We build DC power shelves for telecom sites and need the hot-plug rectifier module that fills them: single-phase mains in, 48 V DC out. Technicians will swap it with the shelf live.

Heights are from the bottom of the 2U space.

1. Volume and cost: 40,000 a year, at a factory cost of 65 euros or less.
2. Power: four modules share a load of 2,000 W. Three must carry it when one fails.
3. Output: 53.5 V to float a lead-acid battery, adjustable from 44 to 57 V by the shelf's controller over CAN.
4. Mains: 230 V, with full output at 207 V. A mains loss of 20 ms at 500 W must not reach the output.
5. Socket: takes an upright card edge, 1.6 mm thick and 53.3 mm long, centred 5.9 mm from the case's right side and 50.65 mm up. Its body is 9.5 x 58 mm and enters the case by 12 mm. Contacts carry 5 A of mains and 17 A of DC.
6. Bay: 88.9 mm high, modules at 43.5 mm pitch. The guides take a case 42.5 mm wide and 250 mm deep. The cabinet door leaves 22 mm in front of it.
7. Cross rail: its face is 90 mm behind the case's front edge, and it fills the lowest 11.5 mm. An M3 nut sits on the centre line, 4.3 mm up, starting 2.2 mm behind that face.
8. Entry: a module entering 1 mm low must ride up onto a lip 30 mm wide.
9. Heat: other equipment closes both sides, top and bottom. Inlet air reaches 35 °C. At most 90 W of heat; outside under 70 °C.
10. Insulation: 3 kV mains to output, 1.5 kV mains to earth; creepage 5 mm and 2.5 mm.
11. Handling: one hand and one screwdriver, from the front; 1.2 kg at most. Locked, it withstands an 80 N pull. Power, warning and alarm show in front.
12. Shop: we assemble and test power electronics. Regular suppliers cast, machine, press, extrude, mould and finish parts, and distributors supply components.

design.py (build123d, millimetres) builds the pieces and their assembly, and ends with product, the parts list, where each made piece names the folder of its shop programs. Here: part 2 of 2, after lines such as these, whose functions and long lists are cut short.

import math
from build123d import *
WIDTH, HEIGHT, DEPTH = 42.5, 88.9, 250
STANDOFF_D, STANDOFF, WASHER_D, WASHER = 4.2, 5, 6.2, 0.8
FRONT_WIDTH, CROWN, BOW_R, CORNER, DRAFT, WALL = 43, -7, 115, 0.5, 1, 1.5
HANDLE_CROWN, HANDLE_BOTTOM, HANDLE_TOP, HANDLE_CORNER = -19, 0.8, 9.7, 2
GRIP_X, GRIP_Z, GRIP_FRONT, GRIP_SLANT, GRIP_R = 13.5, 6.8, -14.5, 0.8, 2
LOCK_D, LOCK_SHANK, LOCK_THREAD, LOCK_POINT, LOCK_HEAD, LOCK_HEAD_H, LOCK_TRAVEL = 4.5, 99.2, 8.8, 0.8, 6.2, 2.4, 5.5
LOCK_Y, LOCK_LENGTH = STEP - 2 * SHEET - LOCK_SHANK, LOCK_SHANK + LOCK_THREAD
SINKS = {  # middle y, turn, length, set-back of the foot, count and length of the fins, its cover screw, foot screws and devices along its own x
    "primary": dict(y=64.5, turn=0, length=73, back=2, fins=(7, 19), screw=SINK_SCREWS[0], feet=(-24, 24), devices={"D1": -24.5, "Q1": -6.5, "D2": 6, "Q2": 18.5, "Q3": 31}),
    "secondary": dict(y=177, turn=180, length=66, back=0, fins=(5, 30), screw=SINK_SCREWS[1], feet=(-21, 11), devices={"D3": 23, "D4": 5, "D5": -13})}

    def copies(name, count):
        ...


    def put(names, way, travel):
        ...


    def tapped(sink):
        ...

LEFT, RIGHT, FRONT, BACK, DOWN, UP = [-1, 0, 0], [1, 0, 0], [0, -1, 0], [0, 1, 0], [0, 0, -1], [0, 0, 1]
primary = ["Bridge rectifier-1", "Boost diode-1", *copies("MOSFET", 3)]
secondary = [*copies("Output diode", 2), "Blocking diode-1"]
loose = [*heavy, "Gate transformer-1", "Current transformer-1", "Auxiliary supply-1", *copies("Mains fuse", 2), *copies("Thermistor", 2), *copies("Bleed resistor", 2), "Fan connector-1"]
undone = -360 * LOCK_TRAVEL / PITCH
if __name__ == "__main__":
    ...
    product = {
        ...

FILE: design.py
        "order": [
            put("Chassis-1", LEFT, 50), put(copies("Standoff", 5), RIGHT, 10), {"put": ["Chassis liner-1"], "path": [[-STANDOFF - 1, 0, 0], [0, -DEPTH - 10, 0]]},
            {"group": "primary", "steps": [put("Primary sink-1", DOWN, 20), put(primary, DOWN, 15), put(copies("Primary screw", 5), DOWN, 15)]},  # insulated packages on thermal grease
            {"group": "secondary", "steps": [put("Secondary sink-1", UP, 20), put("Thermal pad-1", UP, 10), put(secondary, UP, 15), put(copies("Secondary screw", 3), UP, 15)]},
            {"group": "board", "steps": [put("Board-1", LEFT, 10), put(loose, LEFT, 20), put("@primary", LEFT, 45), put("@secondary", LEFT, 45), put(copies("Sink screw", 4), RIGHT, 15)]},  # then soldered, then glued
            {"put": ["@board"], "path": [[-3, 0, 0], [0, -DEPTH - 10, 0]]},
            put(copies("Board screw", 2), LEFT, 50), put(copies("Spacer", 3), LEFT, 50),
            {"group": "front", "steps": [put("Bezel-1", FRONT, 30), put("Light pipe-1", BACK, 20), put(["Fan frame-1", "Fan rotor-1"], BACK, 20),
                                         put(copies("Fan screw", 2), BACK, 30), put("Face-1", FRONT, 25)]},
            put("@front", LEFT, 50), put("Lock screw-1", FRONT, LOCK_LENGTH + 15),  # into its guide while the case is open
            {"group": "lid", "steps": [put("Cover-1", LEFT, 10), put("Cover liner-1", RIGHT, 45)]},
            {"put": ["@lid"], "path": [[-2, 0, 0], [0, 0.6, 0], [-50, 0, 0]], "aside": {"Lock screw-1": [0, -LOCK_THREAD - 1, 0]}},  # its wall passes behind the eye, and is drawn up to it
            put(copies("Cover screw", 5), LEFT, 15), put("Lock clip-1", DOWN, 10)],
        "show": [{"move": {"lock": undone}, "seconds": 1.5}, {"move": {"lock": 0}, "seconds": 1.5},
                 {"light": True, "seconds": 0.5}, {"move": {"fan": 2880}, "seconds": 3, "steady": True}],
        "spec": {"size": [FRONT_WIDTH, DEPTH - HANDLE_CROWN, HEIGHT], "grams": 1080, "volts": 230, "watts": 800,
                 "mates": [["Fan frame-1", "fan 40"]],
                 "swap": {"pull": FRONT, "grip": "Bezel-1", "release": "lock", "tools": True, "undo": ["Lock screw-1"]},
                 "air": {"in": FRONT, "watts": 82, "rise": 15},
                 "loads": [{"on": "Bezel-1", "newtons": 80, "way": FRONT, "at": [0, GRIP_FRONT, GRIP_Z]}]}}
    for name, sink in SINKS.items():
        product["pieces"][f"{name.title()} sink"]["threads"] = tapped(sink)
